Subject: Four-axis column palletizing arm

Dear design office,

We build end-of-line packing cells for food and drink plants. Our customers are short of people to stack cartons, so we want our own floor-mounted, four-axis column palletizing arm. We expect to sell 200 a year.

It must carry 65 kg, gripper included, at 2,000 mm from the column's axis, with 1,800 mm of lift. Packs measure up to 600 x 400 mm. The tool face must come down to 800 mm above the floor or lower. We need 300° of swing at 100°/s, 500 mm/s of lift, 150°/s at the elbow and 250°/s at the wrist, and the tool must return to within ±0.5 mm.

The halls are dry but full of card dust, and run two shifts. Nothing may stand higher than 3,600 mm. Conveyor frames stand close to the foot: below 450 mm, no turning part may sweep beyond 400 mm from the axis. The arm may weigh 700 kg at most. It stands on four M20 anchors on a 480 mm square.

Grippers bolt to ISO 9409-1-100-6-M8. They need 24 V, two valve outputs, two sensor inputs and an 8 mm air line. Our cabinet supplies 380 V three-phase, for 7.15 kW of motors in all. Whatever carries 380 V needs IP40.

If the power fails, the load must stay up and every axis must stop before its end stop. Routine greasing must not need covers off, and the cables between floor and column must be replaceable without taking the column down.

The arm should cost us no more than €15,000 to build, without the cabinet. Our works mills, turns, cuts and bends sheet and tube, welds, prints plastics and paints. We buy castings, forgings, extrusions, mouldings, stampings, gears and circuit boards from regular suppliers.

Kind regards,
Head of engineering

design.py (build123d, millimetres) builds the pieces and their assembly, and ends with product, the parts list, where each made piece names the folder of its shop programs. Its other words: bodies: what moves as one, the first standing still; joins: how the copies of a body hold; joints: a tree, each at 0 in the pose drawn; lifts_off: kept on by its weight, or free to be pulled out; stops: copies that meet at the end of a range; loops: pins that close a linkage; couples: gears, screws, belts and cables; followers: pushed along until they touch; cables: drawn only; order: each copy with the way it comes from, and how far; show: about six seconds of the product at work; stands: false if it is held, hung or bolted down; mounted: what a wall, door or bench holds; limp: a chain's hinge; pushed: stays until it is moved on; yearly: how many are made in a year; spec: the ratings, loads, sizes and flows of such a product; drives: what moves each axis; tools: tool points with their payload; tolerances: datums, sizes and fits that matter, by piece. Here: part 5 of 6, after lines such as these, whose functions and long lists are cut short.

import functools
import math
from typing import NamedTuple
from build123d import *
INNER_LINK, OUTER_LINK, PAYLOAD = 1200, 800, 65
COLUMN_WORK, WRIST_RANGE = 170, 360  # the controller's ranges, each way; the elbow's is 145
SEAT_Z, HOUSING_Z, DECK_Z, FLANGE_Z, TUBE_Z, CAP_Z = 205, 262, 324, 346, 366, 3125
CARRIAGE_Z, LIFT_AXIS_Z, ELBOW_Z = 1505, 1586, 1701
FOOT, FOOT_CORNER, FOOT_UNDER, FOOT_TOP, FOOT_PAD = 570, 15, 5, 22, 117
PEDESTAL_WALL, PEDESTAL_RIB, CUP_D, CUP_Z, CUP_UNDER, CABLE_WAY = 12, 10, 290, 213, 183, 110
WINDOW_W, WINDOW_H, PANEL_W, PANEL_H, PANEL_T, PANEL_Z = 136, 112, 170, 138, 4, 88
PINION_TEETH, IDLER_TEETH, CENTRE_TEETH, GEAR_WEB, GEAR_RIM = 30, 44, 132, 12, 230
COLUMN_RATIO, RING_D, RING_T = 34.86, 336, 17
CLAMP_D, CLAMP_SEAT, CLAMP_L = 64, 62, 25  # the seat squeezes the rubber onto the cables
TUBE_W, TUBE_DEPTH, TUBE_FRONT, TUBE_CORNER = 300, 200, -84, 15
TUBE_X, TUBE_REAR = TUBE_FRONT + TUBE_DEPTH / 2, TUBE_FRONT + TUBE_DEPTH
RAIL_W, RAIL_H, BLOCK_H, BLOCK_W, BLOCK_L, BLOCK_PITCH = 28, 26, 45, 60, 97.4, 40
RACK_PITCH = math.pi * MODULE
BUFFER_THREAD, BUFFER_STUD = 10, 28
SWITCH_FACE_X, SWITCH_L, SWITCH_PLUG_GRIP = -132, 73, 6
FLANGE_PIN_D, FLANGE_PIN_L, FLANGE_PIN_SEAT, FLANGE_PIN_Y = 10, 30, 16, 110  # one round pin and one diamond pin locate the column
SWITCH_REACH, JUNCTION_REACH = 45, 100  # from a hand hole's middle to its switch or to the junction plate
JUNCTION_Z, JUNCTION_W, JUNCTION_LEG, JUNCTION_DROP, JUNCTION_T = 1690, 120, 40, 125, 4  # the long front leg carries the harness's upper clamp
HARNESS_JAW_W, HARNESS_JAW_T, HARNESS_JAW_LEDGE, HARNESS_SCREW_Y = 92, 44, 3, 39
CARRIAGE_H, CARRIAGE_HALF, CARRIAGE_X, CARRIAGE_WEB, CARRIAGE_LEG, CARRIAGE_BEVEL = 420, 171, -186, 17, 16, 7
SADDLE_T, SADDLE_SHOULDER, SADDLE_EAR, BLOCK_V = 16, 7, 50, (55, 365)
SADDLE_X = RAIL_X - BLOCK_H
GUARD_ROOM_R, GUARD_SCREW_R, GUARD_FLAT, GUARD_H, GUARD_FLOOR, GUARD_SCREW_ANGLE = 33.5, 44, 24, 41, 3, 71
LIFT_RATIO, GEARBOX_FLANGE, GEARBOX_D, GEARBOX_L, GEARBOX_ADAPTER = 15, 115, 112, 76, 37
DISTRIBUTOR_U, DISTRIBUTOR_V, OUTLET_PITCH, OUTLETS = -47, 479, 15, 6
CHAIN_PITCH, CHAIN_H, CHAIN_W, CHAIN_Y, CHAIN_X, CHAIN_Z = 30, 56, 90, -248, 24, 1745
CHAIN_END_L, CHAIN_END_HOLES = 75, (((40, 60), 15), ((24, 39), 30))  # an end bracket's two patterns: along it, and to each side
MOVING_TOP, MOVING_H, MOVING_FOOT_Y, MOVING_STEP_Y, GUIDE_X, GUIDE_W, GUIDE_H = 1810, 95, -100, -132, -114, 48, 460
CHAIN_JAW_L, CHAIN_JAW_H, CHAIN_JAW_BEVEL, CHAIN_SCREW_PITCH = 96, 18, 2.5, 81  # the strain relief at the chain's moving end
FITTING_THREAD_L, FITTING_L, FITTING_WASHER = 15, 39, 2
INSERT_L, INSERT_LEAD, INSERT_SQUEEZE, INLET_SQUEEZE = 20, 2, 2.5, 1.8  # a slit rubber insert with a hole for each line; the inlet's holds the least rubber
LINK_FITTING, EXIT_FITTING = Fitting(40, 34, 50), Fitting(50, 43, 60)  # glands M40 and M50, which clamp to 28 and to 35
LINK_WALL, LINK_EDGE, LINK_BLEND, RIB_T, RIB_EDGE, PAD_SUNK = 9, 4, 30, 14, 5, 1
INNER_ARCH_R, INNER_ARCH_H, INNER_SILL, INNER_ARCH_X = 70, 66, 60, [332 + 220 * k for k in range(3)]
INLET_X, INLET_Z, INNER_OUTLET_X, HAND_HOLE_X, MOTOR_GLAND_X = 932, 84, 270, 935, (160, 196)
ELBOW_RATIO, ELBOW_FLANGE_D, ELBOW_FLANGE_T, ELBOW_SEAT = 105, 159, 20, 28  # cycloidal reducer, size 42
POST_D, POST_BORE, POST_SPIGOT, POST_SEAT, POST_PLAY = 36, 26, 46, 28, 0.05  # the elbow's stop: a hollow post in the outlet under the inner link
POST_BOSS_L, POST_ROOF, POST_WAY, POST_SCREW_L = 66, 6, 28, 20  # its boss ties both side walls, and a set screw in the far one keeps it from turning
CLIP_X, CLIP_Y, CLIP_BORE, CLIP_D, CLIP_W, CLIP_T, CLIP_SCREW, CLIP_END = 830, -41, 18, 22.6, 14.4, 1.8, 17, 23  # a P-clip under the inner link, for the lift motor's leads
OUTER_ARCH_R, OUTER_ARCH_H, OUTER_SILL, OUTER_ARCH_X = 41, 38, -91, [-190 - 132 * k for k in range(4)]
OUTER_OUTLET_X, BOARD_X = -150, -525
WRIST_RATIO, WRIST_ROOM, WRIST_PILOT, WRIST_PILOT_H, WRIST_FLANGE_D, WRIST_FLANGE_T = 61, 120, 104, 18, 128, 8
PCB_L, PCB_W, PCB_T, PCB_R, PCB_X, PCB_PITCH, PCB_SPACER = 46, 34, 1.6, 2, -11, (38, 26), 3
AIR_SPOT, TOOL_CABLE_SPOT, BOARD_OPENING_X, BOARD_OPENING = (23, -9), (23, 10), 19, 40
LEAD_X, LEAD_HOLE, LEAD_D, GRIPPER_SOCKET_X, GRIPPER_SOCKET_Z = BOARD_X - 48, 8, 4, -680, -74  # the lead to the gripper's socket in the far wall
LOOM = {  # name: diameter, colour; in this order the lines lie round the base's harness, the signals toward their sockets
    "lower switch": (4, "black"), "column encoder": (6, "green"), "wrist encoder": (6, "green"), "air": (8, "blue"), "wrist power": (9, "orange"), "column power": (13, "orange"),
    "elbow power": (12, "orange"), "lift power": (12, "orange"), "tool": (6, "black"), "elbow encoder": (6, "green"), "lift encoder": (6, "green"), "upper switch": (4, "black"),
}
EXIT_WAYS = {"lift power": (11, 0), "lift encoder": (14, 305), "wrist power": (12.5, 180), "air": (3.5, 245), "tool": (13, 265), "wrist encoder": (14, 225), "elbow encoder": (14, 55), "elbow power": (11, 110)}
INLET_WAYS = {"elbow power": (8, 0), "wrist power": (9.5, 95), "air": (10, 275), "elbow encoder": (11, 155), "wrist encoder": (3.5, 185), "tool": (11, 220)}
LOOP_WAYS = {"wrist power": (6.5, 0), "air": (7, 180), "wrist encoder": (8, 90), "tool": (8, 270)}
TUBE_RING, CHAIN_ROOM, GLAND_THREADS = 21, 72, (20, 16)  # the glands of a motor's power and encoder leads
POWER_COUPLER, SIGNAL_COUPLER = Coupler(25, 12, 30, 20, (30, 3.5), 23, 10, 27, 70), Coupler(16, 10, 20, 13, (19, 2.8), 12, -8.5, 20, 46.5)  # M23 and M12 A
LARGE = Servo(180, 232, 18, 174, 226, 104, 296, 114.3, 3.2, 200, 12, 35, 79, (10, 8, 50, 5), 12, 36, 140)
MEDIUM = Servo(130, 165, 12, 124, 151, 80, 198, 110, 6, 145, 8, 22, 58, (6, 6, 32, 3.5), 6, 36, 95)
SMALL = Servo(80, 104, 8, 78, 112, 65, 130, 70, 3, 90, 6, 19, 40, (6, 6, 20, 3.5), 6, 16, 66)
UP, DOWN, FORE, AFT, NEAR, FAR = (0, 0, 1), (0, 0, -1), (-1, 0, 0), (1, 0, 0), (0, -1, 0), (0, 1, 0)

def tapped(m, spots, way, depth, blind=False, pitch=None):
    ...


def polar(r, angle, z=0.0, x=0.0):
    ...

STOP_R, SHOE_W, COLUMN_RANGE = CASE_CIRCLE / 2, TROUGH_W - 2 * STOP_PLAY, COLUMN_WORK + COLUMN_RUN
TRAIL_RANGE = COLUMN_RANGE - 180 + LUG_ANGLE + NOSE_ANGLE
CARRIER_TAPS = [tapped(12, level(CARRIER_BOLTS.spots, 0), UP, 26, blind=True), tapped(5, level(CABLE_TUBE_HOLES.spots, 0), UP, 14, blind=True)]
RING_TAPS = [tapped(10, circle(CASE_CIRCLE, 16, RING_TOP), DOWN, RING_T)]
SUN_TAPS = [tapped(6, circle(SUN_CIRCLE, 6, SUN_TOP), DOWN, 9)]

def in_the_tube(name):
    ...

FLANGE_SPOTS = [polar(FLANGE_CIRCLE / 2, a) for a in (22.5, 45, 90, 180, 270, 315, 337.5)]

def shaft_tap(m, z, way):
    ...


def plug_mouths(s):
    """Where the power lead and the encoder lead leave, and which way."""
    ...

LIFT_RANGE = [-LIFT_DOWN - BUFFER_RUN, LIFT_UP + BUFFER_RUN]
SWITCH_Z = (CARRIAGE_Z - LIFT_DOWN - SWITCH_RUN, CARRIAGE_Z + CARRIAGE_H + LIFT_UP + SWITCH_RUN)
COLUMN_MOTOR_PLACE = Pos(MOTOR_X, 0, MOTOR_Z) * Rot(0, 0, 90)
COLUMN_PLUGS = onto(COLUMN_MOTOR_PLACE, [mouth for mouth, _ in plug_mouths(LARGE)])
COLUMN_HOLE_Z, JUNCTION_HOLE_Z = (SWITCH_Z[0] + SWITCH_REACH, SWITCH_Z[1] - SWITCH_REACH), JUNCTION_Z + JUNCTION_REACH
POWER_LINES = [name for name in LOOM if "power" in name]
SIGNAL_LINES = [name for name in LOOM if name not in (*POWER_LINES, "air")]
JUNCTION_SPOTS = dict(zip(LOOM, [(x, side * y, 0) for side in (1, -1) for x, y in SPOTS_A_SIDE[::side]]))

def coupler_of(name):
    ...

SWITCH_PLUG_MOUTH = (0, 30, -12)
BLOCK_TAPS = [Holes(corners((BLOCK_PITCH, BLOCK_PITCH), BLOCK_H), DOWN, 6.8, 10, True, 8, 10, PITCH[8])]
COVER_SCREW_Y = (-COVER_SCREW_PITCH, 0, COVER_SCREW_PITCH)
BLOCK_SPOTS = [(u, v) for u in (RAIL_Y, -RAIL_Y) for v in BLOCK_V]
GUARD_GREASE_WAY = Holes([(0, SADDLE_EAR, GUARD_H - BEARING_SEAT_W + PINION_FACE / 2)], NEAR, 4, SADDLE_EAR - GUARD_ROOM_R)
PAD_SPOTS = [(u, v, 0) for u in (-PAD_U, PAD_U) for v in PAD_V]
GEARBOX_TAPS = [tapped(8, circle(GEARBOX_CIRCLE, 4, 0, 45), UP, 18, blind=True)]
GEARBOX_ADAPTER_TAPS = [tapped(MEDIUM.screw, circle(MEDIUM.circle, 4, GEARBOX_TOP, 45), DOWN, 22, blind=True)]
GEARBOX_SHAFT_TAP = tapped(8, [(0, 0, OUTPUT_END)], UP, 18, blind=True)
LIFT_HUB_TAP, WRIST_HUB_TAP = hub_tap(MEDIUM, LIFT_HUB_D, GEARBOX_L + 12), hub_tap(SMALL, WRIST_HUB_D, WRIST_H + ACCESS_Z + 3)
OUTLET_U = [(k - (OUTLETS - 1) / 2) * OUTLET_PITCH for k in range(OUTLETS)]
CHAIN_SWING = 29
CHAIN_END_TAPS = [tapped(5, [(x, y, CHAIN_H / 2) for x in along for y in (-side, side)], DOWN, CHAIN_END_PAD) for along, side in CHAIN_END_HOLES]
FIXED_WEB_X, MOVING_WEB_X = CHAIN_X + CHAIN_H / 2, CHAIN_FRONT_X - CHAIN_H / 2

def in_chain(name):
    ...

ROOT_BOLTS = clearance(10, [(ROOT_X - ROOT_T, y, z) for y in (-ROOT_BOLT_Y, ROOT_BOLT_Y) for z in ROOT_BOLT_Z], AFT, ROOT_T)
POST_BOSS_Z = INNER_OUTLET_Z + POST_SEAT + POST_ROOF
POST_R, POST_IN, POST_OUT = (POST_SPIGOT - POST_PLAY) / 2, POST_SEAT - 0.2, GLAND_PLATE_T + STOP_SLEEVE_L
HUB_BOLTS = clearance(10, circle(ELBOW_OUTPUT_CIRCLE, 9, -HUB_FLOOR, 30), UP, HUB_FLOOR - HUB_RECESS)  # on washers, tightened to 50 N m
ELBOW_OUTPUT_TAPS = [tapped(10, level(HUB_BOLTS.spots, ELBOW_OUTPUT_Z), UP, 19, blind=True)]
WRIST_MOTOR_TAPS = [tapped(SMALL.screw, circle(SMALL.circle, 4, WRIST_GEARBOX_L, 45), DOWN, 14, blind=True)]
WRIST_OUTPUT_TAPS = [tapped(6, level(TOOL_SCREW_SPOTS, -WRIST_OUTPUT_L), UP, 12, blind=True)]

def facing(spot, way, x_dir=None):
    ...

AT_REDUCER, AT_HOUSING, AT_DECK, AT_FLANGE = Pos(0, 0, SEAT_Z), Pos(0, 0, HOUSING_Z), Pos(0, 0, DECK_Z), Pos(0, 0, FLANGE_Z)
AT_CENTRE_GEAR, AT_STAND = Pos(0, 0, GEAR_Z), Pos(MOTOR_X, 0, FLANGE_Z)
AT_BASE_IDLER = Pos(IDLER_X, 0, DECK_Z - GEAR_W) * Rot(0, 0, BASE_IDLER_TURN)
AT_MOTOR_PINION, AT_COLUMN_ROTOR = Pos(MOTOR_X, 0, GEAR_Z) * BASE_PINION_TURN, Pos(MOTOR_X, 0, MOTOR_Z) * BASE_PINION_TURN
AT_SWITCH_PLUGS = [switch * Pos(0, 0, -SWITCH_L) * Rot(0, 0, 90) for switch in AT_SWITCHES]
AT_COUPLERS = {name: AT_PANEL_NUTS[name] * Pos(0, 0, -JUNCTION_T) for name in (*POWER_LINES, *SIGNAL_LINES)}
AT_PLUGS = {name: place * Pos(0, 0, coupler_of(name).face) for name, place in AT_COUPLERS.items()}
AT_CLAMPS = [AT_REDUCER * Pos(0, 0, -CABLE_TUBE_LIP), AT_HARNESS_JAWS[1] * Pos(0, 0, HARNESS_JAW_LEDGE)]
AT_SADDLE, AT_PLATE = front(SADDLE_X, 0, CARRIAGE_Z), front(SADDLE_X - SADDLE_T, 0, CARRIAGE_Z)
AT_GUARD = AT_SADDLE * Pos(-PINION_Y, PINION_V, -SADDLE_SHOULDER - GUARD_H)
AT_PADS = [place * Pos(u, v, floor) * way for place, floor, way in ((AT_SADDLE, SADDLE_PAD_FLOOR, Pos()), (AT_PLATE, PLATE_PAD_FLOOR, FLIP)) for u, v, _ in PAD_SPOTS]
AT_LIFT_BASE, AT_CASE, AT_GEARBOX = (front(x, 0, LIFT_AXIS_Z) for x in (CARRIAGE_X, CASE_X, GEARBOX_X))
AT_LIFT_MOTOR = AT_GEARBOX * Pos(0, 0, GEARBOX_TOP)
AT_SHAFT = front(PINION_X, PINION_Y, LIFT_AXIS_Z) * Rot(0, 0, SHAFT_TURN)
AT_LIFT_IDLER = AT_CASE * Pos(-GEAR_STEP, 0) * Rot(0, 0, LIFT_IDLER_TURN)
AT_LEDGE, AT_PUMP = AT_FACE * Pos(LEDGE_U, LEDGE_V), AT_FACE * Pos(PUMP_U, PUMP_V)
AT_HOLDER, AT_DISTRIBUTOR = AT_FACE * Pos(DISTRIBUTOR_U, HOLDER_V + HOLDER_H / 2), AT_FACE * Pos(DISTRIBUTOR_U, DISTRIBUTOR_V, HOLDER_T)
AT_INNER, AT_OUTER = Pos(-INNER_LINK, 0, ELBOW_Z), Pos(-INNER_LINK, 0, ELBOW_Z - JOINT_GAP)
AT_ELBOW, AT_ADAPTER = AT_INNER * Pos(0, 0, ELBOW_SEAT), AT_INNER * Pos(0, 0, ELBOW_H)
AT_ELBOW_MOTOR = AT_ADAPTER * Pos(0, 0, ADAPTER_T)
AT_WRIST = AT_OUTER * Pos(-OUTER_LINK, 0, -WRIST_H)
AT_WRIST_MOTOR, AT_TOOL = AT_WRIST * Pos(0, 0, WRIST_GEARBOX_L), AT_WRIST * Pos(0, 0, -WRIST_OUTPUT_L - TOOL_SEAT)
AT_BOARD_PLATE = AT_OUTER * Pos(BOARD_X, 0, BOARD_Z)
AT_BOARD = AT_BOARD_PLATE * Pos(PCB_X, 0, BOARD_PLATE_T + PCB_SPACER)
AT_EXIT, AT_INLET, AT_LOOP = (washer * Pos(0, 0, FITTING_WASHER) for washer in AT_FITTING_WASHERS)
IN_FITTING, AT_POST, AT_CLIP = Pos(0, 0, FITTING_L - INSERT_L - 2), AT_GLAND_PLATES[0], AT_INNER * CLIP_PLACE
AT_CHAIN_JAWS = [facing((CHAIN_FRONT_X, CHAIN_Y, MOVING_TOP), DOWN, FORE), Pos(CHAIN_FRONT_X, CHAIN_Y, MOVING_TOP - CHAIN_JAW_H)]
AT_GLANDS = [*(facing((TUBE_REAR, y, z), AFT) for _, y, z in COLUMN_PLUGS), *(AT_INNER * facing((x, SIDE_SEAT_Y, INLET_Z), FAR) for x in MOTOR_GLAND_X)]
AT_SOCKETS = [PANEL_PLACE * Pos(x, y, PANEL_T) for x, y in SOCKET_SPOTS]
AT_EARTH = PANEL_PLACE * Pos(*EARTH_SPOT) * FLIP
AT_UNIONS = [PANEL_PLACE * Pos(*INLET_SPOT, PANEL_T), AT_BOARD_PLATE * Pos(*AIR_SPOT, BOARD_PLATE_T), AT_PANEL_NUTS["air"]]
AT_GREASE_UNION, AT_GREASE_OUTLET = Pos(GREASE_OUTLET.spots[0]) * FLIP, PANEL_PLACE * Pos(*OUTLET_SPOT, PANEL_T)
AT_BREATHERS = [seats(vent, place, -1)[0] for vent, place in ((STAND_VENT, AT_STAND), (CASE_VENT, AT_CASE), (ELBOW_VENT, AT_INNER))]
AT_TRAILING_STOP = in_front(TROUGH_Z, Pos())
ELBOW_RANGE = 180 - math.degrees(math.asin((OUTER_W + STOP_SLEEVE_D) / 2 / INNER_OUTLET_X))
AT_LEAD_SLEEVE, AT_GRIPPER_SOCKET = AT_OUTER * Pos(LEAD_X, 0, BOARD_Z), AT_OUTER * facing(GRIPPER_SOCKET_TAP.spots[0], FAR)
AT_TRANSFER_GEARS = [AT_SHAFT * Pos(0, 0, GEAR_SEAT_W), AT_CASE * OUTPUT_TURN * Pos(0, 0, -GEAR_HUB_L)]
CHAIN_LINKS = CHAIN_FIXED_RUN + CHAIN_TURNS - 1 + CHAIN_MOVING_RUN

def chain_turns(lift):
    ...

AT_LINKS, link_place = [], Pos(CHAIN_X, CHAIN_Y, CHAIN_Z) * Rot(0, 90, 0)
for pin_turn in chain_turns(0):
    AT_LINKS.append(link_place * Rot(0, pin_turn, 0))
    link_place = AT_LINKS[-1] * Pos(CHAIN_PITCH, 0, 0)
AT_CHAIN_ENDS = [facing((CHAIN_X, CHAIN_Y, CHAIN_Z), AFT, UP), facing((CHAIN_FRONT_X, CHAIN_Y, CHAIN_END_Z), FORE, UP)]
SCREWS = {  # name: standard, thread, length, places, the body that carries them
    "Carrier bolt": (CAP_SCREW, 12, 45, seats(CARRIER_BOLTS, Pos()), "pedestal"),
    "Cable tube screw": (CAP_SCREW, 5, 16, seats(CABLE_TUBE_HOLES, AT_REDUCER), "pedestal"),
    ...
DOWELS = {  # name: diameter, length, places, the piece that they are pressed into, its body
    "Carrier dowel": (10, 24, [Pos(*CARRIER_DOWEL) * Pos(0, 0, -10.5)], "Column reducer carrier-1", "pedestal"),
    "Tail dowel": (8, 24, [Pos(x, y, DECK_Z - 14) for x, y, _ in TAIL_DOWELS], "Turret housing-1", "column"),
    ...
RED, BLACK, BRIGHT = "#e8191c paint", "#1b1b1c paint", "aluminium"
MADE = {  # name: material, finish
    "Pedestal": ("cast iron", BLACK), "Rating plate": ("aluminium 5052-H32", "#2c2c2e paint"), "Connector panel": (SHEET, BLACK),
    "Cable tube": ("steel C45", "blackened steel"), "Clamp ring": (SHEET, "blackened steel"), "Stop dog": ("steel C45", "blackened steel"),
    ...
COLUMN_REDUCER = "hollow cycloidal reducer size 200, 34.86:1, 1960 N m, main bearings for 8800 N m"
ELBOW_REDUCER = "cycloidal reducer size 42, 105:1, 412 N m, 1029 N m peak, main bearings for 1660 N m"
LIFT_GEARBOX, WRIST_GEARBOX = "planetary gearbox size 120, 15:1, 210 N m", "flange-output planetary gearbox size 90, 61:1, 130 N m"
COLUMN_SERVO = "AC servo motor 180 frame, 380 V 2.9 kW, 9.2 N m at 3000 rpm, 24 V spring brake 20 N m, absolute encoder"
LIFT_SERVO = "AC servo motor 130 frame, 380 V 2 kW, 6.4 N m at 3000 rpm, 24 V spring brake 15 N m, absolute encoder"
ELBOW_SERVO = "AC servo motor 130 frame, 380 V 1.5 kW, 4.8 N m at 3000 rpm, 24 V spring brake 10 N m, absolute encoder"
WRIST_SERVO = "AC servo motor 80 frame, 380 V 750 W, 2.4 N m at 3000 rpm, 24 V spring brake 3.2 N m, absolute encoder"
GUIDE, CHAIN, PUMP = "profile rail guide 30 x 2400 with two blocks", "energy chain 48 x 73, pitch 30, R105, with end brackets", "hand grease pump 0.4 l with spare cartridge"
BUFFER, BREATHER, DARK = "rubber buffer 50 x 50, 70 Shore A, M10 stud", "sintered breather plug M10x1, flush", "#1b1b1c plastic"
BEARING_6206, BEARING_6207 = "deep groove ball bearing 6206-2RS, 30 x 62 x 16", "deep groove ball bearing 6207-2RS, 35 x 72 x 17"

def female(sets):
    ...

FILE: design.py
def male(d, pitch, z0, z1):
    return [{"male": True, "d": d, "pitch": pitch, "from": [0, 0, z0], "to": [0, 0, z1]}]


def sold(name, grams, finish="steel", material="steel", threads=()):
    return {"bought": name, "grams": grams, "finish": finish, "material": material, **({"threads": list(threads)} if threads else {})}


def servo(prefix, name, s, grams, brake_grams):
    return {f"{prefix} motor": sold(name, 0.3 * grams, BLACK, "aluminium"), f"{prefix} winding": sold(name, 0.42 * grams, "copper", "copper"), f"{prefix} encoder": sold(name, 0.05 * grams, DARK, "PA6-GF30"),
            f"{prefix} brake": sold(name, brake_grams), f"{prefix} rotor": sold(name, 0.23 * grams, threads=female([shaft_tap(s.tap, -s.shaft_l, UP)] * (s is not SMALL)))}


def coupler_parts(prefix, c, names, grams):
    """The socket, its nut and its plug."""
    mate = lambda z, is_male: [{**male(c.mate, 1, z, z + c.mate_l)[0], "male": is_male}]
    threads = (male(c.thread, 1.5, 0, c.face) + mate(c.face, c.mate_l > 0), female([tapped(c.thread, [(0, 0, 0)], UP, c.nut[1], pitch=1.5)]), mate(0, c.mate_l < 0))
    return {f"{prefix} {part}": sold(*row, "nickel", "brass", own) for part, *row, own in zip(("coupler", "nut", "plug"), names, grams, threads)}


def insert(f, ways, grams):
    return sold(f"slit multi-hole sealing insert for a gland M{f.thread}, holes {' '.join(str(LOOM[name][0]) for name in ways)}", grams, "black rubber", "rubber NBR")


BOUGHT = {
    "Power socket": sold("heavy connector socket size 10 B, modular crimp insert, 400 V, 3 x 40 A, 20 x 16 A and earth", 150, "grey paint", "aluminium"),
    "Signal socket": sold("heavy connector socket size 10 B, crimp insert, 250 V, 42 x 10 A and earth", 150, "grey paint", "aluminium"), "Earth nut": {"bought": "ISO4032 M6", "finish": "zinc steel"},
    "Cable clamp": sold("split rubber cable clamp 64 x 25 for twelve cables", 75, "black rubber", "rubber NBR"), "Pilot O-ring": {"bought": "ORING 74x2.5"},
    "Lead sleeve": sold("push-in cable grommet 8 x 4 for a wall of 9", 0.6, "black rubber", "rubber NBR"),
    "Gripper socket": sold("circular connector M12 A, 8 pins, panel, front mount, 30 V, 2 A", 21, "nickel", "brass", male(16, 1.5, 0, -15)),
    "Air union": sold("push-in bulkhead union 8 mm, M14x1", 25, "chrome", "brass", male(14, 1, 0, -14)),
    "Grease union": sold("push-in bulkhead union 8 mm, M14x1", 25, "chrome", "brass", male(14, 1, 0, -14)),
    "Grease outlet": sold("push-in bulkhead union 8 mm, M14x1, with blanking plug", 28, "chrome", "brass", male(14, 1, 0, -14)),
    "Breather": sold(BREATHER, 4, "brass", "brass", male(10, 1, 0, -8)), "Elbow vent plug": sold(BREATHER, 4, "brass", "brass", male(10, 1, 0, -8)),
    "Grease nipple": sold("grease nipple DIN 71412 A M8x1", 4, "zinc steel", threads=male(8, 1, 0, -5.5)),
    **coupler_parts("Power", POWER_COUPLER, ("screened circular connector M23, 8 crimp contacts, rear mount, flatted thread M25, 630 V, 30 A", "thin panel nut M25x1.5, hexagon 30, 3.5 thick, brass",
                                             "screened cable plug M23, 8 crimp contacts, straight, 630 V, 30 A"), (70, 9, 110)),
    **coupler_parts("Signal", SIGNAL_COUPLER, ("screened circular connector M12 A, 8 crimp contacts, rear mount, flatted thread M16, 30 V, 2 A", "thin panel nut M16x1.5, hexagon 19, 2.8 thick, brass",
                                               "screened cable plug M12 A, 8 crimp contacts, straight, 30 V, 2 A"), (20, 3, 23)),
    "Harness nut": {"bought": "ISO4032 M6", "finish": "zinc steel"}, "Chain jaw nut": {"bought": "ISO4032 M5", "finish": "zinc steel"},
    "Chain jaw washer": {"bought": "ISO7089 M5", "finish": "zinc steel"}, "Cover washer": {"bought": "ISO7089 M5", "finish": "zinc steel"},
    "Diamond pin": sold("hardened diamond locating pin, shank 12 n6 x 16, head 10 g6 x 14", 20), "Lead clip": sold("rubber-lined steel P-clip for 18 mm, with a long foot for M5", 9, "black rubber"),
    "Column reducer carrier": sold(COLUMN_REDUCER, 24000, threads=female(CARRIER_TAPS)), "Column reducer case": sold(COLUMN_REDUCER, 13000, BRIGHT, threads=female(RING_TAPS)),
    "Column reducer sun": sold(COLUMN_REDUCER, 1900, threads=female(SUN_TAPS)), "Column main bearing": sold(COLUMN_REDUCER, 1500),
    "Column O-ring": {"bought": "ORING 279x3"}, "Elbow O-ring": {"bought": "ORING 132x2.5"},
    "Idler bearing inner": {"bought": "BEARING 6003"}, "Idler bearing outer": {"bought": "BEARING 6003"},
    "Lift idler bearing inner": {"bought": "BEARING 6205"}, "Lift idler bearing outer": {"bought": "BEARING 6205"},
    "Shaft bearing inner": sold(BEARING_6207, 100), "Shaft bearing outer": sold(BEARING_6207, 190), "Gear bearing inner": sold(BEARING_6206, 70), "Gear bearing outer": sold(BEARING_6206, 130),
    "Hub seal": sold("rotary shaft seal 50x72x8 nbr", 28, "black rubber", "rubber NBR"),
    "Cable tube seal": sold("rotary shaft seal 70x90x10 nbr", 45, "black rubber", "rubber NBR"), "Input gear seal": sold("rotary shaft seal 35x52x7 nbr", 14, "black rubber", "rubber NBR"),
    **servo("Column", COLUMN_SERVO, LARGE, 18000, 3000), **servo("Lift", LIFT_SERVO, MEDIUM, 8400, 1500),
    **servo("Elbow", ELBOW_SERVO, MEDIUM, 7600, 1300), **servo("Wrist", WRIST_SERVO, SMALL, 2700, 350),
    "Column motor key": sold("parallel key DIN 6885 A 10x8x50", 30), "Motor key": sold("parallel key DIN 6885 A 6x6x32", 9),
    "Wrist motor key": sold("parallel key DIN 6885 A 6x6x20", 5), "Gear key": sold("parallel key DIN 6885 A 10x8x40", 24),
    "Column washer": {"bought": "ISO7089 M16", "finish": "zinc steel"}, "Root washer": {"bought": "ISO7089 M10", "finish": "zinc steel"}, "Hub washer": {"bought": "ISO7089 M10", "finish": "zinc steel"},
    "Eye bolt": sold("eye bolt DIN580 M16", 273, "zinc steel", threads=male(16, 2, 0, -27)),
    "Buffer stud": sold(BUFFER, 48, "zinc steel", threads=male(BUFFER_THREAD, 1.5, 0, -BUFFER_STUD)), "Buffer rubber": sold(BUFFER, 110, "black rubber", "rubber NR"),
    "Travel switch": sold("inductive switch M12x1, 24 V, 4 mm, normally closed, with M12 plug end", 30, "chrome", "brass", male(12, 1, 0, -SWITCH_L)), "Switch nut": {"bought": "ISO4035 M12x1"},
    "Switch plug": sold("circular connector M12 A, 4 pins, angled cable plug, 30 V, 4 A", 12, DARK, "PA6", female([tapped(12, [(0, 0, SWITCH_PLUG_GRIP)], DOWN, SWITCH_PLUG_GRIP, pitch=1)])),
    "Rail": sold(GUIDE, 10730), "Rail block": sold(GUIDE, 880, threads=female(BLOCK_TAPS)),
    "Rack": sold("hardened and ground rack module 2, 24 x 24, 320 teeth", 8200),
    "Lift gearbox case": sold(LIFT_GEARBOX, 3900, BRIGHT, threads=female(GEARBOX_TAPS)), "Lift gearbox adapter": sold(LIFT_GEARBOX, 1200, BLACK, "aluminium", female(GEARBOX_ADAPTER_TAPS)),
    "Lift gearbox output": sold(LIFT_GEARBOX, 1900, threads=female([GEARBOX_SHAFT_TAP])), "Lift gearbox input": sold(LIFT_GEARBOX, 500, threads=female([LIFT_HUB_TAP])),
    "Pump body": sold(PUMP, 700, BRIGHT, "aluminium"), "Pump reservoir": sold(PUMP, 650, DARK, "PC"), "Pump cap": sold(PUMP, 90, BRIGHT, "aluminium"), "Pump lever": sold(PUMP, 140, BLACK),
    "Distributor": sold("six-way metering grease distributor, one outlet plugged", 420, BRIGHT, "aluminium"),
    "Chain end": sold(CHAIN, 90, DARK, "PA6-GF30", female(CHAIN_END_TAPS)), "Chain inner link": sold(CHAIN, 36, DARK, "PA6-GF30"), "Chain outer link": sold(CHAIN, 38, DARK, "PA6-GF30"),
    "Conduit fitting": sold("multi-cable gland M40x1.5, long thread, clamps to 28", 52, DARK, "PA6", male(LINK_FITTING.thread, 1.5, 0, -FITTING_THREAD_L)),
    "Exit fitting": sold("multi-cable gland M50x1.5, long thread, clamps to 35", 85, DARK, "PA6", male(EXIT_FITTING.thread, 1.5, 0, -FITTING_THREAD_L)),
    "Fitting washer": sold("sealing washer for a gland M40", 5, BRIGHT, "aluminium"), "Exit washer": sold("sealing washer for a gland M50", 6, BRIGHT, "aluminium"),
    "Exit insert": insert(EXIT_FITTING, EXIT_WAYS, 26), "Inlet insert": insert(LINK_FITTING, INLET_WAYS, 16), "Loop insert": insert(LINK_FITTING, LOOP_WAYS, 19),
    "Power gland": sold("cable gland M20 x 1.5, cable 7 to 13 mm, nylon, IP68", 13, DARK, "PA6", male(GLAND_THREADS[0], 1.5, 0, -8)), "Cable gland": {"bought": "GLAND M16", "finish": DARK},
    "Elbow reducer case": sold(ELBOW_REDUCER, 2200), "Elbow reducer output": sold(ELBOW_REDUCER, 3500, threads=female(ELBOW_OUTPUT_TAPS)), "Elbow main bearing": sold(ELBOW_REDUCER, 300),
    "Elbow input gear": sold(ELBOW_REDUCER, 480),
    "Tool cable gland": {"bought": "GLAND M12", "finish": DARK}, "Board spacer": sold("round spacer M3x3 nylon", 0.1, "white plastic", "PA6"),
    "Wrist gearbox case": sold(WRIST_GEARBOX, 2200, threads=female(WRIST_MOTOR_TAPS)), "Wrist gearbox output": sold(WRIST_GEARBOX, 1500, threads=female(WRIST_OUTPUT_TAPS)),
    "Wrist main bearing": sold(WRIST_GEARBOX, 190), "Wrist gearbox input": sold(WRIST_GEARBOX, 280, threads=female([WRIST_HUB_TAP])),
    **{name: {"bought": f"{standard} M{m}x{length}", "finish": "zinc steel"} for name, (standard, m, length, *_) in SCREWS.items()},
    **{name: {"bought": f"ISO2338 {d}x{length}"} for name, (d, length, *_) in DOWELS.items()},
}


def each(name, count, first=1):
    return [f"{name}-{k}" for k in range(first, count + 1)]


def ones(*names):
    return [f"{name}-1" for name in names]


def fasteners(body):
    return [copy for table, at in ((SCREWS, 3), (DOWELS, 2)) for name, row in table.items() if row[-1] == body for copy in each(name, len(row[at]))]


def stator(prefix):
    return ones(f"{prefix} motor", f"{prefix} winding", f"{prefix} brake", f"{prefix} encoder")


def bearing(name, k):
    return [f"{name} bearing inner-{k}", f"{name} bearing outer-{k}"]


LINK_NAMES = [f"Chain {'outer' if k % 2 else 'inner'} link-{k // 2 + 1}" for k in range(CHAIN_LINKS)]
COUPLERS, PANEL_NUTS, PLUGS = ([*each(f"Power {part}", len(POWER_LINES)), *each(f"Signal {part}", len(SIGNAL_LINES))] for part in ("coupler", "nut", "plug"))
WELDED = {"Column flange": 1, "Gusset": 4, "Column cap": 1, "Rail seat": 2, "Eye boss": 2, "Stop block": 2}
BODIES = {
    "pedestal": ones("Pedestal"),
    "trailing stop": ones("Trailing stop"),
    "column": [*ones("Column reducer case", "Column O-ring", "Stop dog", "Turret housing", "Turret deck", "Cable tube seal", "Motor stand", "Breather", "Column tube", "Junction plate", "Rack", "Side strip", "Cover",
                     "Cover foot", "Cover end", "Diamond pin", "Junction lid", "Fixed bracket", "Chain end", "Exit fitting", "Exit washer", "Exit insert", "Power gland", "Cable gland"),
               *stator("Column"), *(copy for name, count in WELDED.items() for copy in each(name, count)), *each("Column washer", len(FLANGE_SPOTS)),
               *(copy for name in ("Column main bearing", "Idler bearing outer", "Eye bolt", "Travel switch", "Switch nut", "Switch plug", "Rail", "Column lid", "Harness jaw", "Harness nut") for copy in each(name, 2)),
               *each("Buffer stud", 4), *each("Buffer rubber", 4), *each("Cover washer", len(COVER_SCREW_Y)), *COUPLERS, *PANEL_NUTS, *PLUGS, "Air union-3", "Cable clamp-2"],
    "centre gear": ones("Column reducer sun", "Centre gear"),
    "base idler": ["Idler-1", *each("Idler bearing inner", 2)],
    "column rotor": ones("Column rotor", "Column motor key", "Motor pinion", "Pinion washer"),
    "carriage": [*ones("Saddle", "Pinion guard", "Carriage plate", "Lift base", "Gear case", "Drive ledge", "Lift gearbox case", "Lift gearbox adapter", "Grease nipple", "Pump body", "Pump reservoir", "Pump cap", "Pump lever",
                       "Distributor plate", "Distributor", "Moving bracket", "Inner link", "Hand hole lid", "Gland plate", "Elbow reducer case", "Elbow O-ring", "Elbow adapter", "Input gear seal", "Elbow vent plug",
                       "Shaft bearing outer", "Gear bearing outer", "Conduit fitting", "Fitting washer", "Inlet insert", "Loop insert", "Stop post", "Stop sleeve", "Lead clip"),
                 *stator("Lift"), *stator("Elbow"), *each("Rail block", 4), *each("Lift idler bearing outer", 2), *each("Hub seal", 2), *each("Root washer", 6), *each("Elbow main bearing", 2),
                 *each("Striker", 4), *each("Cover pad", 8), *each("Chain jaw", 2), *each("Chain jaw washer", 2), *each("Chain jaw nut", 2),
                 "Power gland-2", "Cable gland-2", "Chain end-2", "Pilot O-ring-2", "Breather-2"],
    "pinion": ones("Pinion shaft", "Shaft sleeve", "Transfer gear", "Gear key", "Gear washer", "Shaft bearing inner", "Gear bearing inner"),
    "lift idler": ["Lift idler-1", *each("Lift idler bearing inner", 2)],
    "lift output": ["Lift gearbox output-1", "Transfer gear-2", "Gear key-2", "Gear washer-2"],
    "lift rotor": ones("Lift rotor", "Motor key", "Lift gearbox input"),
    "elbow rotor": [*ones("Elbow rotor", "Elbow input gear"), "Motor key-2"],
    "outer link": [*ones("Outer link", "Elbow reducer output", "Hub lid", "Board plate", "Tool cable gland", "Tool board", "Lead sleeve", "Gripper socket", "Wrist gearbox case"), *stator("Wrist"), *each("Board spacer", 4), *each("Wrist main bearing", 2),
                   *each("Hub washer", len(HUB_BOLTS.spots)), "Gland plate-2", "Conduit fitting-2", "Fitting washer-2", "Loop insert-2", "Air union-2"],
    "wrist rotor": ones("Wrist rotor", "Wrist motor key", "Wrist gearbox input"),
    "tool": ones("Wrist gearbox output", "Tool flange"),
    **{f"link {k}": [name] for k, name in enumerate(LINK_NAMES)},
}


def hinge(name, on, place, limit=None, moves=None):
    axis = place.z_axis
    return {"name": name, "type": "hinge", "on": on, "moves": moves or name, "at": list(axis.position), "axis": list(axis.direction), **({"range": [-limit, limit]} if limit else {})}


def geared(follows, drive, ratio, follower, driver, **more):
    return {"follows": follows, "drive": drive, "ratio": ratio, "between": [follower, driver], **more}


def put(names, way=None, travel=0):
    names = [names] if isinstance(names, str) else names
    return {"put": names, **({"from": list(way), "travel": travel} if way else {})}


def screwed(name, travel=0):
    _, _, length, places, _ = SCREWS[name]
    return put(each(name, len(places)), places[0].z_axis.direction, travel or length + 2)


def slipped_in(copy, *path):
    return {"put": [copy], "path": [list(move) for move in path]}


def column_bolt(k):
    outward = Vector(FLANGE_SPOTS[k - 1])
    return [slipped_in(f"Column washer-{k}", (0, 0, 2), outward), slipped_in(f"Column bolt-{k}", (0, 0, 42), outward)]


def root_bolt(k):
    outward = (0, 3 * ROOT_BOLTS.spots[k - 1][1], 0)
    return [slipped_in(f"Root washer-{k}", (-1, 0, 0), outward), slipped_in(f"Root bolt-{k}", (-36, 0, 0), outward)]


def pinned(name, way):
    return put(each(name, len(DOWELS[name][2])), way, DOWELS[name][1])


def group(name, steps, way, travel):
    return [{"group": name, "steps": steps}, put(f"@{name}", way, travel)]


def idler_steps(name, way):
    back = tuple(-Vector(way))
    return group(name.lower(), [put(f"{name}-1"), put(bearing(name, 1), back, 18), put(bearing(name, 2), way, 18)], way, 55)


def motor_steps(prefix, key, rotor_place):
    return [put([*stator(prefix), f"{prefix} rotor-1"]), put(key, rotor_place.x_axis.direction, 10)]


def by_hand_hole(copy, *path):
    """Goes into the column from behind."""
    return slipped_in(copy, *path, (1.25 * TUBE_DEPTH, 0, 0))


def switch_steps(k, up):
    return [by_hand_hole(f"{name}-{k}", (clear, 0, 0), (0, 0, up * SWITCH_REACH)) for name, clear in (("Travel switch", SWITCH_L), ("Switch nut", 20), ("Switch plug", 10))]


def fitting_steps(k, way, travel):
    return [put(f"Fitting washer-{k}", way, travel), put(f"Conduit fitting-{k}", way, travel)]


def by_window(copy):
    """Goes in by the connector box's window, and up to the cable tube's foot."""
    return slipped_in(copy, (0, 0, PANEL_Z - SEAT_Z), (FOOT, 0, 0))


ORDER = [
    put("Pedestal-1"), put(each("Stop buffer", 2), UP, 50), put("Trailing stop-1", UP, 50), put("Grease union-1", DOWN, 20),
    *group("column reducer", [put([*ones("Column reducer carrier", "Column reducer case", "Column reducer sun"), *each("Column main bearing", 2)]),
                              pinned("Carrier dowel", DOWN), pinned("Dog dowel", DOWN), put("Stop dog-1", DOWN, 55), screwed("Dog screw")], UP, 60),
    screwed("Carrier bolt"),
    *group("cable tube", [put("Cable tube-1"), put("Pilot O-ring-1", UP, 140)], DOWN, 160), screwed("Cable tube screw"), put("Column O-ring-1", UP, 30), put("Rating plate-1", NEAR, 5), screwed("Rating screw"),
    put("Centre gear-1", UP, 50), screwed("Centre gear screw"), *group("housing", [put("Turret housing-1"), screwed("Turret fill plug"), screwed("Turret drain plug")], UP, 90),
    pinned("Tail dowel", UP), *idler_steps("Idler", UP),
    put("Turret deck-1", UP, 30), put("Cable tube seal-1", UP, 15), screwed("Deck bolt"), screwed("Tail screw"), pinned("Flange dowel", UP), put("Diamond pin-1", UP, FLANGE_PIN_L),
    # the column is welded and stress relieved; then the flange's face, its holes and the rail seats are machined in one clamping
    *group("column", [put("Column flange-1"), put("Column tube-1", UP, 10), put(each("Gusset", 4), UP, 10), put("Column cap-1", UP, 10), put(each("Rail seat", 2), FORE, 10), put(each("Stop block", 2), FORE, 10),
                      put("Eye boss-1", NEAR, 10), put("Eye boss-2", FAR, 10), put("Eye bolt-1", NEAR, 30), put("Eye bolt-2", FAR, 30)], UP, 20),
    *(step for k in (1, 2, 3, 5, 6, 7) for step in column_bolt(k)), put(ones("Power gland", "Cable gland"), AFT, 10),

    # on the bench the base's harness, its sockets wired, is fitted to the junction plate and clamped; its lower ends, with their contacts crimped, go ahead of the plate, down through the cable tube
    *({"group": "junction", "steps": [
        put("Junction plate-1"), put(COUPLERS, DOWN, 30), put(PANEL_NUTS, UP, 25), put("Air union-3", UP, 20),
        put("Harness jaw-1", AFT, 10), put("Cable clamp-2", AFT, 40), put("Harness jaw-2", AFT, 40), screwed("Harness screw"), put(each("Harness nut", 2), FORE, 15)]},
      by_hand_hole("@junction", (0, 0, JUNCTION_REACH + (JUNCTION_DROP - POWER_COUPLER.face) / 2))), screwed("Junction screw"),
    # at the window the lower ends are clamped with a little slack above, and their contacts snap into the heavy connectors; the harness is changed the same way
    by_window("Cable clamp-1"), by_window("Clamp ring-1"), screwed("Clamp ring screw"),
    *group("panel", [put("Connector panel-1"), put(ones("Power socket", "Signal socket"), AFT, 25), screwed("Socket screw"), put(["Air union-1", "Grease outlet-1"], AFT, 20), screwed("Earth screw"),
                     put("Earth nut-1", FORE, 15)], AFT, 25),
    screwed("Panel screw"), *switch_steps(1, 1), *switch_steps(2, -1),
    put("Motor stand-1", UP, 30), screwed("Stand screw"), put("Breather-1", FAR, 12),
    *group("column motor", [*motor_steps("Column", "Column motor key-1", AT_COLUMN_ROTOR), put("Motor pinion-1", DOWN, 80), put("Pinion washer-1", DOWN, 10), screwed("Pinion screw")], UP, 130),
    screwed("Column motor screw"), put(each("Rail", 2), FORE, 10), screwed("Rail screw"),
    put(["Rail block-2", "Rail block-4"], UP, 1225), put(["Rail block-1", "Rail block-3"], DOWN, 985),
    put("Rack-1", FORE, 10), screwed("Rack screw"), put("Side strip-1", NEAR, 40), screwed("Strip screw"),
    *(put([f"Buffer stud-{k}", f"Buffer rubber-{k}"], way, 30) for k, way in enumerate((UP, UP, DOWN, DOWN), 1)),
    *group("saddle", [
        put("Saddle-1"), pinned("Leg dowel", FORE), put(each("Cover pad", 4), FORE, 10), put(each("Striker", 2), DOWN, 10), put(each("Striker", 4, 3), UP, 10),
        put(each("Striker screw", 4), DOWN, 27), put(each("Striker screw", 8, 5), UP, 27),
        *group("shaft", [put("Pinion shaft-1"), put(bearing("Shaft", 1), FORE, 120), put("Shaft sleeve-1", FORE, 100), put("Gear key-1", AT_SHAFT.x_axis.direction, 10)], AFT, 120),
        put("Pinion guard-1", AFT, 50), screwed("Guard screw")], FORE, 50), screwed("Block screw"),
    put(ones("Cover foot", "Cover end"), FORE, 100), screwed("Cover end screw"), put("Cover-1", FORE, 20), put(each("Cover washer", len(COVER_SCREW_Y)), FORE, 5), screwed("Cover screw"), *column_bolt(4),
    *group("plate", [put("Carriage plate-1"), put(each("Cover pad", 8, 5), AFT, 35), pinned("Lift dowel", FORE)], FORE, 100), screwed("Leg screw"), screwed("Far leg screw"),
    put("Drive ledge-1", FORE, 10), screwed("Ledge screw"),
    *group("base", [put("Lift base-1"), put(each("Hub seal", 2), FORE, 12)], FORE, 60), screwed("Lift base screw"), screwed("Lift ear screw"),
    put("Transfer gear-1", FORE, 65), put(bearing("Gear", 1), FORE, 20), put("Gear washer-1", FORE, 10), screwed("Shaft screw"), *idler_steps("Lift idler", FORE),
    *group("gearbox", [put(ones("Lift gearbox case", "Lift gearbox adapter", "Lift gearbox output", "Lift gearbox input")), put("Gear key-2", AT_TRANSFER_GEARS[1].x_axis.direction, 10),
                       put("Gear case-1", AFT, 80), screwed("Gearbox screw"), put("Transfer gear-2", AFT, 50), put("Gear washer-2", AFT, 10), screwed("Output screw"),
                       put(["Grease nipple-1", "Breather-2"], UP, 12), screwed("Case drain plug")], FORE, 90),
    screwed("Case screw"),
    *group("lift motor", motor_steps("Lift", "Motor key-1", AT_LIFT_MOTOR), FORE, 65), screwed("Lift motor screw"), screwed("Lift hub screw", 80),
    *group("arm", [
        put("Inner link-1"), pinned("Root dowel", AFT),
        *group("elbow reducer", [put([*ones("Elbow reducer case", "Elbow reducer output"), *each("Elbow main bearing", 2)]), pinned("Hub dowel", DOWN), put("Elbow O-ring-1", UP, 20)], DOWN, 60), screwed("Elbow case screw"),
        *group("adapter", [put("Elbow adapter-1"), put("Pilot O-ring-2", DOWN, 12)], UP, 12), screwed("Adapter screw"), put("Input gear seal-1", UP, 25),
        *group("elbow motor", [*motor_steps("Elbow", "Motor key-2", AT_ELBOW_MOTOR), put("Elbow input gear-1", DOWN, 60), screwed("Input gear screw")], UP, 160), screwed("Elbow motor screw"),
        put("Elbow vent plug-1", AT_BREATHERS[2].z_axis.direction, 12), screwed("Elbow fill plug"), screwed("Elbow level plug"), put(["Power gland-2", "Cable gland-2"], FAR, 10),
        *group("outer link", [
            put("Outer link-1"),
            put([*ones("Wrist gearbox case", "Wrist gearbox output", "Wrist gearbox input"), *each("Wrist main bearing", 2)], DOWN, 100), screwed("Wrist case screw"),
            *group("wrist motor", motor_steps("Wrist", "Wrist motor key-1", AT_WRIST_MOTOR), UP, 90), screwed("Wrist motor screw"), screwed("Wrist hub screw", 80),
            *group("tool flange", [put("Tool flange-1"), pinned("Tool dowel", UP)], DOWN, 45), screwed("Tool flange screw"),
            *group("board", [put("Board plate-1"), put("Air union-2", UP, 20), put("Tool cable gland-1", DOWN, 10), put(each("Board spacer", 4), UP, 5), put("Tool board-1", UP, 5), screwed("Board screw")], UP, 40),
            screwed("Board plate screw"), put("Lead sleeve-1", UP, 12), put("Gripper socket-1", FAR, 22),
            put("Gland plate-2", DOWN, 5), screwed("Outer plate screw"), *fitting_steps(2, DOWN, 20)], DOWN, 30),
        put(each("Hub washer", len(HUB_BOLTS.spots)), DOWN, 110), screwed("Hub bolt"), put("Hub lid-1", DOWN, 10), screwed("Hub lid screw")], FORE, 20),
    *(step for k in range(1, 7) for step in root_bolt(k)), *fitting_steps(1, NEAR, 150),
    put(ones("Pump body", "Pump reservoir", "Pump cap", "Pump lever"), FORE, 10), screwed("Pump ear screw"), screwed("Pump screw"),
    put("Distributor plate-1", FORE, 5), screwed("Holder screw"), put("Distributor-1", FORE, 5), screwed("Distributor screw"),
    put("Fixed bracket-1", NEAR, 10), screwed("Fixed bracket screw"), *(slipped_in(copy, (0, -20, 0), (0, 0, 80), (0, -150, 0)) for copy in ("Exit washer-1", "Exit fitting-1")),
    {"put": [*each("Chain end", 2), *LINK_NAMES], "path": [[0, 0, -200], [0, -150, 0]]}, screwed("Fixed end screw"),
    slipped_in("Moving bracket-1", (-5, 0, 0), (0, -25, 0), (-150, 0, 0)), screwed("Moving bracket screw"), screwed("Moving end screw"),
    screwed("Face screw"), screwed("Side screw"),
    # the motors' leads are laid in with their contacts crimped, and are gripped by the slit inserts, the chain's jaws and the clip
    slipped_in("Exit insert-1", (0, -INSERT_L - 5, 0), (0, 0, 80)), put("Inlet insert-1", NEAR, INSERT_L + 5), put("Loop insert-2", DOWN, INSERT_L + 5),
    *group("stop post", [put("Stop post-1"), put("Loop insert-1", UP, INSERT_L + 5)], DOWN, POST_SEAT + 5), put("Gland plate-1", DOWN, POST_OUT + 5), screwed("Inner plate screw"), screwed("Post screw", 30), put("Stop sleeve-1", DOWN, POST_OUT),
    put("Chain jaw-1", UP, 25), put("Chain jaw-2", UP, 25), screwed("Chain jaw screw"), put(each("Chain jaw washer", 2), AFT, 12), put(each("Chain jaw nut", 2), AFT, 12),
    put("Lead clip-1", DOWN, 5), screwed("Clip screw"),
    # the leads get their plugs' shells and are plugged in; then the hand holes are closed
    *(by_hand_hole(copy, (0, 0, POWER_COUPLER.plug_l + 10), (0, -JUNCTION_SPOTS[name][1], 0)) for name, copy in zip((*POWER_LINES, *SIGNAL_LINES), PLUGS)),
    put([*each("Column lid", 2), "Junction lid-1"], AFT, 10), screwed("Column lid screw"), put("Hand hole lid-1", UP, 5), screwed("Hand hole screw"),
]


def lifted(lift, column, elbow, wrist):
    pins = {f"link {k}": now - drawn_turn for k, (now, drawn_turn) in enumerate(zip(chain_turns(lift), chain_turns(0))) if 0 < k < CHAIN_LINKS - 6}
    return {"move": {"lift": lift, "column": column, "elbow": elbow, "wrist": wrist, **pins}, "seconds": 0.3, "steady": True}


def stroke(start, end):
    steps = abs(end[0] - start[0]) // (4 * CHAIN_PITCH)
    return [lifted(*(round(a + (b - a) * k / steps) for a, b in zip(start, end))) for k in range(1, steps + 1)]


HOME, PICK, RAISED, STACK = (0, 0, 0, 0), (-720, -35, 60, -25), (360, 70, -55, 75), (120, 85, -60, 90)  # lift, column, elbow, wrist

# Supply, from the control cabinet (7.8 kVA on 3 x 380 V, left out) to the two sockets on the pedestal, and on through a plug for each line on the junction plate:
#   drive outputs 3 x 380 V, each with its earth core: column 2.9 kW 8.4 A (21 A peak, 2.5 mm2), lift 2 kW 5.8 A (12 A, 1.5 mm2), elbow 1.5 kW 4.3 A (11 A, 1.5 mm2), wrist 750 W 2.2 A (5 A, 0.75 mm2);
#   24 V 1 A from each drive's brake output, on two more cores of its motor's screened power cable;
#   5 V 0.3 A and a serial pair from each drive to its motor's encoder;
#   24 V 2 A from the cabinet's supply for the two travel switches (a controller input each) and the tool board (two outputs, two inputs), whose lead ends in the gripper's socket; air at 6 bar to the union beside the board.
# The cabinet's stop buttons open a two-channel safety relay (stop category 1): the drives brake on their resistors, and after 0.5 s it takes the torque off all four and drops all four brakes.
# A travel switch, a drive's fault, an axis beyond its working range or a mains failure drops the brakes at once. With 65 kg at full reach and speed they stop the column in 20.5 degrees at most, the elbow in 12 and the lift in under 50 mm,
#   each before its buffer is met.
# Each motor's earth core bonds the link that carries it; the power socket's earth lead and the site's earth meet on the panel's M6 screw.


def through(body, place, spot, way):
    """A point of a cable, given in a piece's own frame."""
    return [body, list((place * Pos(*spot)).position), list((place * facing(spot, way)).z_axis.direction)]


def at(body, spot, way):
    return through(body, Pos(), spot, way)


def by_fitting(name, ways, body, place, outward, span=(-FITTING_THREAD_L, FITTING_L)):
    (u, v, _), way = polar(*ways[name]), UP if outward else DOWN
    return [through(body, place, (u, v, w), way) for w in (span[0] - 1, span[1] + 1)[::way[2]]]


def up_to_the_junction(name):
    """A line of the base's harness, which twists between the two clamps: 127 degrees a metre at the ends of the column's range."""
    x, y = in_the_tube(name)
    socket = AT_SOCKETS["power" not in name]
    start = through("pedestal", AT_UNIONS[0], (0, 0, -14), DOWN) if name == "air" else through("pedestal", socket, (y, x / 3, -16), DOWN)
    end = through("column", AT_UNIONS[2], (0, 0, -14), UP) if name == "air" else through("column", AT_COUPLERS[name], (0, 0, -coupler_of(name).tail), UP)
    return [start, at("pedestal", (x + 90, y, PANEL_Z - x), FORE), at("pedestal", (x, y, CUP_UNDER), UP), at("pedestal", (x, y, TUBE_Z), UP),
            *(through("column", AT_CLAMPS[1], (x, y, z), UP) for z in (-HARNESS_JAW_LEDGE, CLAMP_L)), end]


def off_the_junction(name):
    return through("column", AT_UNIONS[2], (0, 0, 14), UP) if name == "air" else through("column", AT_PLUGS[name], (0, 0, coupler_of(name).plug_l), UP)


def to_the_carriage(name):
    y = in_chain(name)
    rise = [off_the_junction(name), *by_fitting(name, EXIT_WAYS, "column", AT_EXIT, True), through("column", AT_CHAIN_ENDS[0], (CHAIN_END_L - 10, -y, 0), FORE)]
    links = [through(f"link {k}", AT_LINKS[k], (CHAIN_PITCH / 2, y, 0), AFT) for k in range(1, CHAIN_LINKS, 2)]
    return [*rise, *links, *(through("carriage", AT_CHAIN_JAWS[1], (0, y, z), UP) for z in (0, CHAIN_JAW_H)), at("carriage", (MOVING_WEB_X - 20, CHAIN_Y + y, MOVING_TOP + 45), FORE)]


def along_the_inner_link(name):
    u, v, _ = polar(*INLET_WAYS[name])
    floor = [through("carriage", AT_INNER, (x, 1.5 * u, INNER_SILL - 22 + v), FORE) for x in (INLET_X - 160, INNER_OUTLET_X + 190)]
    return [*to_the_carriage(name), at("carriage", (INLET_X - INNER_LINK - 25 + u, -190 + in_chain(name) / 2, MOVING_TOP + v), (0, 1, -0.8)), *by_fitting(name, INLET_WAYS, "carriage", AT_INLET, False),
            through("carriage", AT_INNER, (INLET_X - 60, 15 + u, INLET_Z + v - 5), (-1, 0, -0.3)), *floor]


def along_the_outer_link(name, end_x):
    u, v, _ = polar(*LOOP_WAYS[name])
    return [*along_the_inner_link(name), through("carriage", AT_INNER, (INNER_OUTLET_X + 40 + u, -v, POST_BOSS_Z + 36 - u), FORE),
            *by_fitting(name, LOOP_WAYS, "carriage", AT_POST, True, (-POST_SEAT - POST_ROOF, POST_OUT)),
            through("outer link", AT_OUTER, (0, v, -320 + u), FORE), *by_fitting(name, LOOP_WAYS, "outer link", AT_LOOP, False),
            through("outer link", AT_OUTER, (OUTER_OUTLET_X - 42 + u, -v, OUTER_SILL + 14), FORE),
            *(through("outer link", AT_OUTER, (x, 2 * v, OUTER_SILL - 11), FORE) for x in (OUTER_OUTLET_X - 130, end_x))]


def down_the_column(name, x, y, z):
    """From the junction plate, over its far edge and down to a point."""
    start = JUNCTION_SPOTS[name]
    return [off_the_junction(name), at("column", ((start[0] + x) / 2, (start[1] + y) / 2, JUNCTION_HOLE_Z + 35), (x - start[0], y - start[1], 0)), at("column", (x, y, JUNCTION_Z), DOWN), at("column", (x, y, z + 60), DOWN)]


def in_the_clip(name, side):
    return [through("carriage", AT_CLIP, (side * (CLIP_BORE - LOOM[name][0]) / 2, end * CLIP_W / 2, CLIP_D / 2), NEAR) for end in (1, -1)]


def into_plug(body, motor_place, s, k, lead):
    spot, way = plug_mouths(s)[k]
    return [through(body, motor_place, tuple(Vector(spot) + Vector(way) * gap), tuple(-Vector(way))) for gap in (lead, 0)]


ROUTES = {}
for k, kind in enumerate(("power", "encoder")):
    ROUTES[f"column {kind}"] = [*down_the_column(f"column {kind}", TUBE_REAR - 70, *COLUMN_PLUGS[k][1:]), *(through("column", AT_GLANDS[k], (0, 0, w), UP) for w in (-12, 28)),
                                *into_plug("column", COLUMN_MOTOR_PLACE, LARGE, k, 20)]
    ROUTES[f"lift {kind}"] = [*to_the_carriage(f"lift {kind}"), at("carriage", (12 * k - 300, -170, ELBOW_Z + 34), (0, 1, -0.6)), *in_the_clip(f"lift {kind}", 2 * k - 1),
                              *into_plug("carriage", AT_LIFT_MOTOR, MEDIUM, k, 25)]
    ROUTES[f"elbow {kind}"] = [*along_the_inner_link(f"elbow {kind}"), through("carriage", AT_INNER, (INNER_OUTLET_X + POST_BOSS_L / 2, 10 * k - 28, POST_BOSS_Z + 8), (-1, 0, 0.2)),
                               through("carriage", AT_INNER, (MOTOR_GLAND_X[k] + 45, -12, INLET_Z - 5), (-1, 0, 0.2)),
                               *(through("carriage", AT_GLANDS[2 + k], (0, 0, w), UP) for w in (-12, 28)),
                               through("carriage", AT_ADAPTER, (MOTOR_GLAND_X[k] - 35, 125, 25 + 40 * k), (-0.3, 0, 1)), *into_plug("carriage", AT_ELBOW_MOTOR, MEDIUM, k, 25)]
    ROUTES[f"wrist {kind}"] = [*along_the_outer_link(f"wrist {kind}", 210 - OUTER_LINK), through("outer link", AT_OUTER, (85 - OUTER_LINK, plug_mouths(SMALL)[k][0][1], -42), (-1, 0, 0.6)),
                               *into_plug("outer link", AT_WRIST_MOTOR, SMALL, k, 12)]
SWITCH_TAILS = [through("column", plug, SWITCH_PLUG_MOUTH, NEAR) for plug in AT_SWITCH_PLUGS]
ROUTES["lower switch"] = [*down_the_column("lower switch", TUBE_FRONT + 40, 90, SWITCH_Z[0]), SWITCH_TAILS[0]]
ROUTES["upper switch"] = [off_the_junction("upper switch"), at("column", (TUBE_FRONT + 40, 90, SWITCH_Z[1] - 60), UP), SWITCH_TAILS[1]]
ROUTES["air"] = [*along_the_outer_link("air", BOARD_X + 90), through("outer link", AT_UNIONS[1], (0, 0, -14), UP)]
ROUTES["tool"] = [*along_the_outer_link("tool", BOARD_X + 90), *(through("outer link", AT_BOARD_PLATE, (*TOOL_CABLE_SPOT, z), UP) for z in (-24, 10)),
                  through("outer link", AT_BOARD, (PCB_L / 2 - 6, 0, PCB_T + 5), (-0.3, -0.3, -1))]


def grease_line(k, *rest):
    """From an outlet of the distributor round the cover's far edge, and down behind the saddle."""
    lane, z = CARRIAGE_HALF + 14 + 5 * k, CARRIAGE_Z + DISTRIBUTOR_V - 97 - 4.5 * k
    return [through("carriage", AT_DISTRIBUTOR, (OUTLET_U[k], -80, 13), NEAR), at("carriage", (CARRIAGE_X - 18, CARRIAGE_HALF - 40, z), FAR), at("carriage", (CARRIAGE_X + 12, lane, z), AFT),
            at("carriage", (GREASE_X, lane, z - 40), DOWN), *rest]


def to_a_block(k, u, v):
    across, side = CARRIAGE_Z + 228 + 6 * k, 1 if v < CARRIAGE_H / 2 else -1
    return grease_line(k, *(at("carriage", (GREASE_X, y, across), NEAR) for y in (CARRIAGE_HALF - 25, 25 - u)), at("carriage", (GREASE_X, -u, CARRIAGE_Z + v + side * BLOCK_L / 2), (0, 0, -side)))


GREASE_X = SADDLE_X + SADDLE_SHOULDER + 4
GREASE_LINES = [*(to_a_block(k, u, v) for k, (u, v) in enumerate(BLOCK_SPOTS)),
                grease_line(len(BLOCK_SPOTS), *(through("carriage", AT_GUARD, (0, v, GUARD_GREASE_WAY.spots[0][2]), NEAR) for v in (SADDLE_EAR + 20, GUARD_ROOM_R))),
                [through("carriage", AT_PUMP, (-22, 42, 20), FORE), through("carriage", AT_DISTRIBUTOR, (46, -30, 7), FORE)]]
GREASE_HOSE = [through("pedestal", AT_GREASE_UNION, (0, 0, 14), UP), through("pedestal", AT_GREASE_OUTLET, (0, 0, -14), UP)]
EARTH_LEAD = [through("pedestal", AT_SOCKETS[0], (-25, 0, -16), DOWN), through("pedestal", AT_EARTH, (0, 0, 12), DOWN)]
GRIPPER_LEAD = [through("outer link", AT_BOARD, (2 - PCB_L / 2, 0, PCB_T + 3), FORE), *(through("outer link", AT_LEAD_SLEEVE, (0, 0, w), DOWN) for w in (-1, -LINK_WALL - 3)),
                through("outer link", AT_OUTER, (GRIPPER_SOCKET_X + 50, -10, GRIPPER_SOCKET_Z), FORE), through("outer link", AT_GRIPPER_SOCKET, (0, 0, -19), UP)]
CABLES = [{"d": LOOM[name][0], "finish": f"{LOOM[name][1]} rubber", "through": route} for name in LOOM for route in (up_to_the_junction(name), ROUTES[name])]
CABLES += [{"d": 4, "finish": "yellow rubber", "through": EARTH_LEAD}, {"d": LEAD_D, "finish": "black rubber", "through": GRIPPER_LEAD}]
CABLES += [{"d": 4, "finish": "white plastic", "through": route} for route in GREASE_LINES] + [{"d": 8, "finish": "white plastic", "through": GREASE_HOSE}]

product = {
    "name": "Four-axis column palletizer",
    "yearly": 200,
    "pieces": {**{name: {"folder": name.lower().replace(" ", "_"), "material": material, "finish": finish} for name, (material, finish) in MADE.items()}, **BOUGHT},
    "bodies": {body: members + fasteners(body) for body, members in BODIES.items()},

    "joins": [
        *([copy, "Column tube-1", "weld"] for name, count in WELDED.items() for copy in each(name, count)), *([copy, "Column flange-1", "weld"] for copy in each("Gusset", 4)),
        *([copy, host, "press"] for name, (_, _, places, host, _) in DOWELS.items() for copy in each(name, len(places))),
        *([f"{name} bearing inner-{k}", f"{name}-1", "press"] for name in ("Idler", "Lift idler") for k in (1, 2)), *([f"{name} bearing inner-1", "Pinion shaft-1", "press"] for name in ("Shaft", "Gear")),
        *([copy, "Pedestal-1", "press"] for copy in each("Stop buffer", 2)), ["Stop sleeve-1", "Stop post-1", "press"], ["Diamond pin-1", "Turret deck-1", "press"],
        ["Exit insert-1", "Exit fitting-1", "press"], ["Inlet insert-1", "Conduit fitting-1", "press"], ["Loop insert-1", "Stop post-1", "press"], ["Loop insert-2", "Conduit fitting-2", "press"],
        *(["Cable clamp-2", copy, "clamp"] for copy in each("Harness jaw", 2)), *([copy, "Lift base-1", "press"] for copy in each("Hub seal", 2)),
        *([f"Cover pad-{k}", "Saddle-1" if k <= len(PAD_SPOTS) else "Carriage plate-1", "press"] for k in range(1, len(AT_PADS) + 1)),
        ["Cable tube seal-1", "Turret deck-1", "press"], ["Input gear seal-1", "Elbow adapter-1", "press"], ["Cable clamp-1", "Cable tube-1", "press"], ["Lead sleeve-1", "Outer link-1", "press"],
    ],
    "joints": [
        hinge("column", "pedestal", AT_REDUCER, COLUMN_RANGE), {**hinge("trailing stop", "pedestal", AT_TRAILING_STOP, TRAIL_RANGE), "lifts_off": True},
        {"name": "lift", "type": "slide", "on": "column", "moves": "carriage", "at": list(AT_SADDLE.position), "axis": list(UP), "range": LIFT_RANGE},
        hinge("elbow", "carriage", AT_ELBOW, ELBOW_RANGE, "outer link"), hinge("wrist", "outer link", AT_WRIST, WRIST_RANGE, "tool"),
        hinge("centre gear", "column", AT_CENTRE_GEAR), hinge("base idler", "column", AT_BASE_IDLER), hinge("column rotor", "column", AT_COLUMN_ROTOR),
        hinge("pinion", "carriage", AT_SHAFT), hinge("lift idler", "carriage", AT_LIFT_IDLER), hinge("lift output", "carriage", AT_GEARBOX), hinge("lift rotor", "carriage", AT_LIFT_MOTOR),
        hinge("elbow rotor", "carriage", AT_ELBOW_MOTOR), hinge("wrist rotor", "outer link", AT_WRIST_MOTOR),
        *({**hinge(f"link {k}", f"link {k - 1}" if k else "column", facing(place.position, FAR)), "range": [-CHAIN_SWING - drawn, CHAIN_SWING - drawn], "limp": True}
          for k, (place, drawn) in enumerate(zip(AT_LINKS, chain_turns(0)))),
    ],
    "loops": [{"between": [f"link {CHAIN_LINKS - 1}", "carriage"], "at": list(AT_CHAIN_ENDS[1].position), "axis": list(FAR)}],
    "stops": [
        *({"joint": "lift", "at": end, "between": [f"Striker-{k}", f"Buffer rubber-{k}"]} for end, k in zip(LIFT_RANGE, (1, 3))),
        *({"joint": "trailing stop", "at": side * TRAIL_RANGE, "between": ["Trailing stop-1", buffer]} for side, buffer in zip((-1, 1), each("Stop buffer", 2))),
        *({"joint": "elbow", "at": side * ELBOW_RANGE, "between": ["Outer link-1", "Stop sleeve-1"]} for side in (-1, 1)),
    ],
    "followers": [{"joint": "trailing stop", "between": ["Trailing stop-1", "Stop dog-1"], "pushed": True}],
    "couples": [
        geared("centre gear", "column", -COLUMN_RATIO, "Column reducer sun-1", "Column reducer carrier-1", unit=True),
        geared("base idler", "centre gear", -CENTRE_TEETH / IDLER_TEETH, "Idler-1", "Centre gear-1"),
        geared("column rotor", "base idler", -IDLER_TEETH / PINION_TEETH, "Motor pinion-1", "Idler-1"),
        geared("pinion", "lift", -360 / (RACK_PITCH * PINION_TEETH), "Pinion shaft-1", "Rack-1"),
        geared("lift idler", "pinion", -1, "Lift idler-1", "Transfer gear-1"), geared("lift output", "lift idler", -1, "Transfer gear-2", "Lift idler-1"),
        geared("lift rotor", "lift output", LIFT_RATIO, "Lift gearbox input-1", "Lift gearbox output-1", unit=True),
        geared("elbow rotor", "elbow", ELBOW_RATIO, "Elbow input gear-1", "Elbow reducer output-1", unit=True),
        geared("wrist rotor", "wrist", WRIST_RATIO, "Wrist gearbox input-1", "Wrist gearbox output-1", unit=True),
    ],
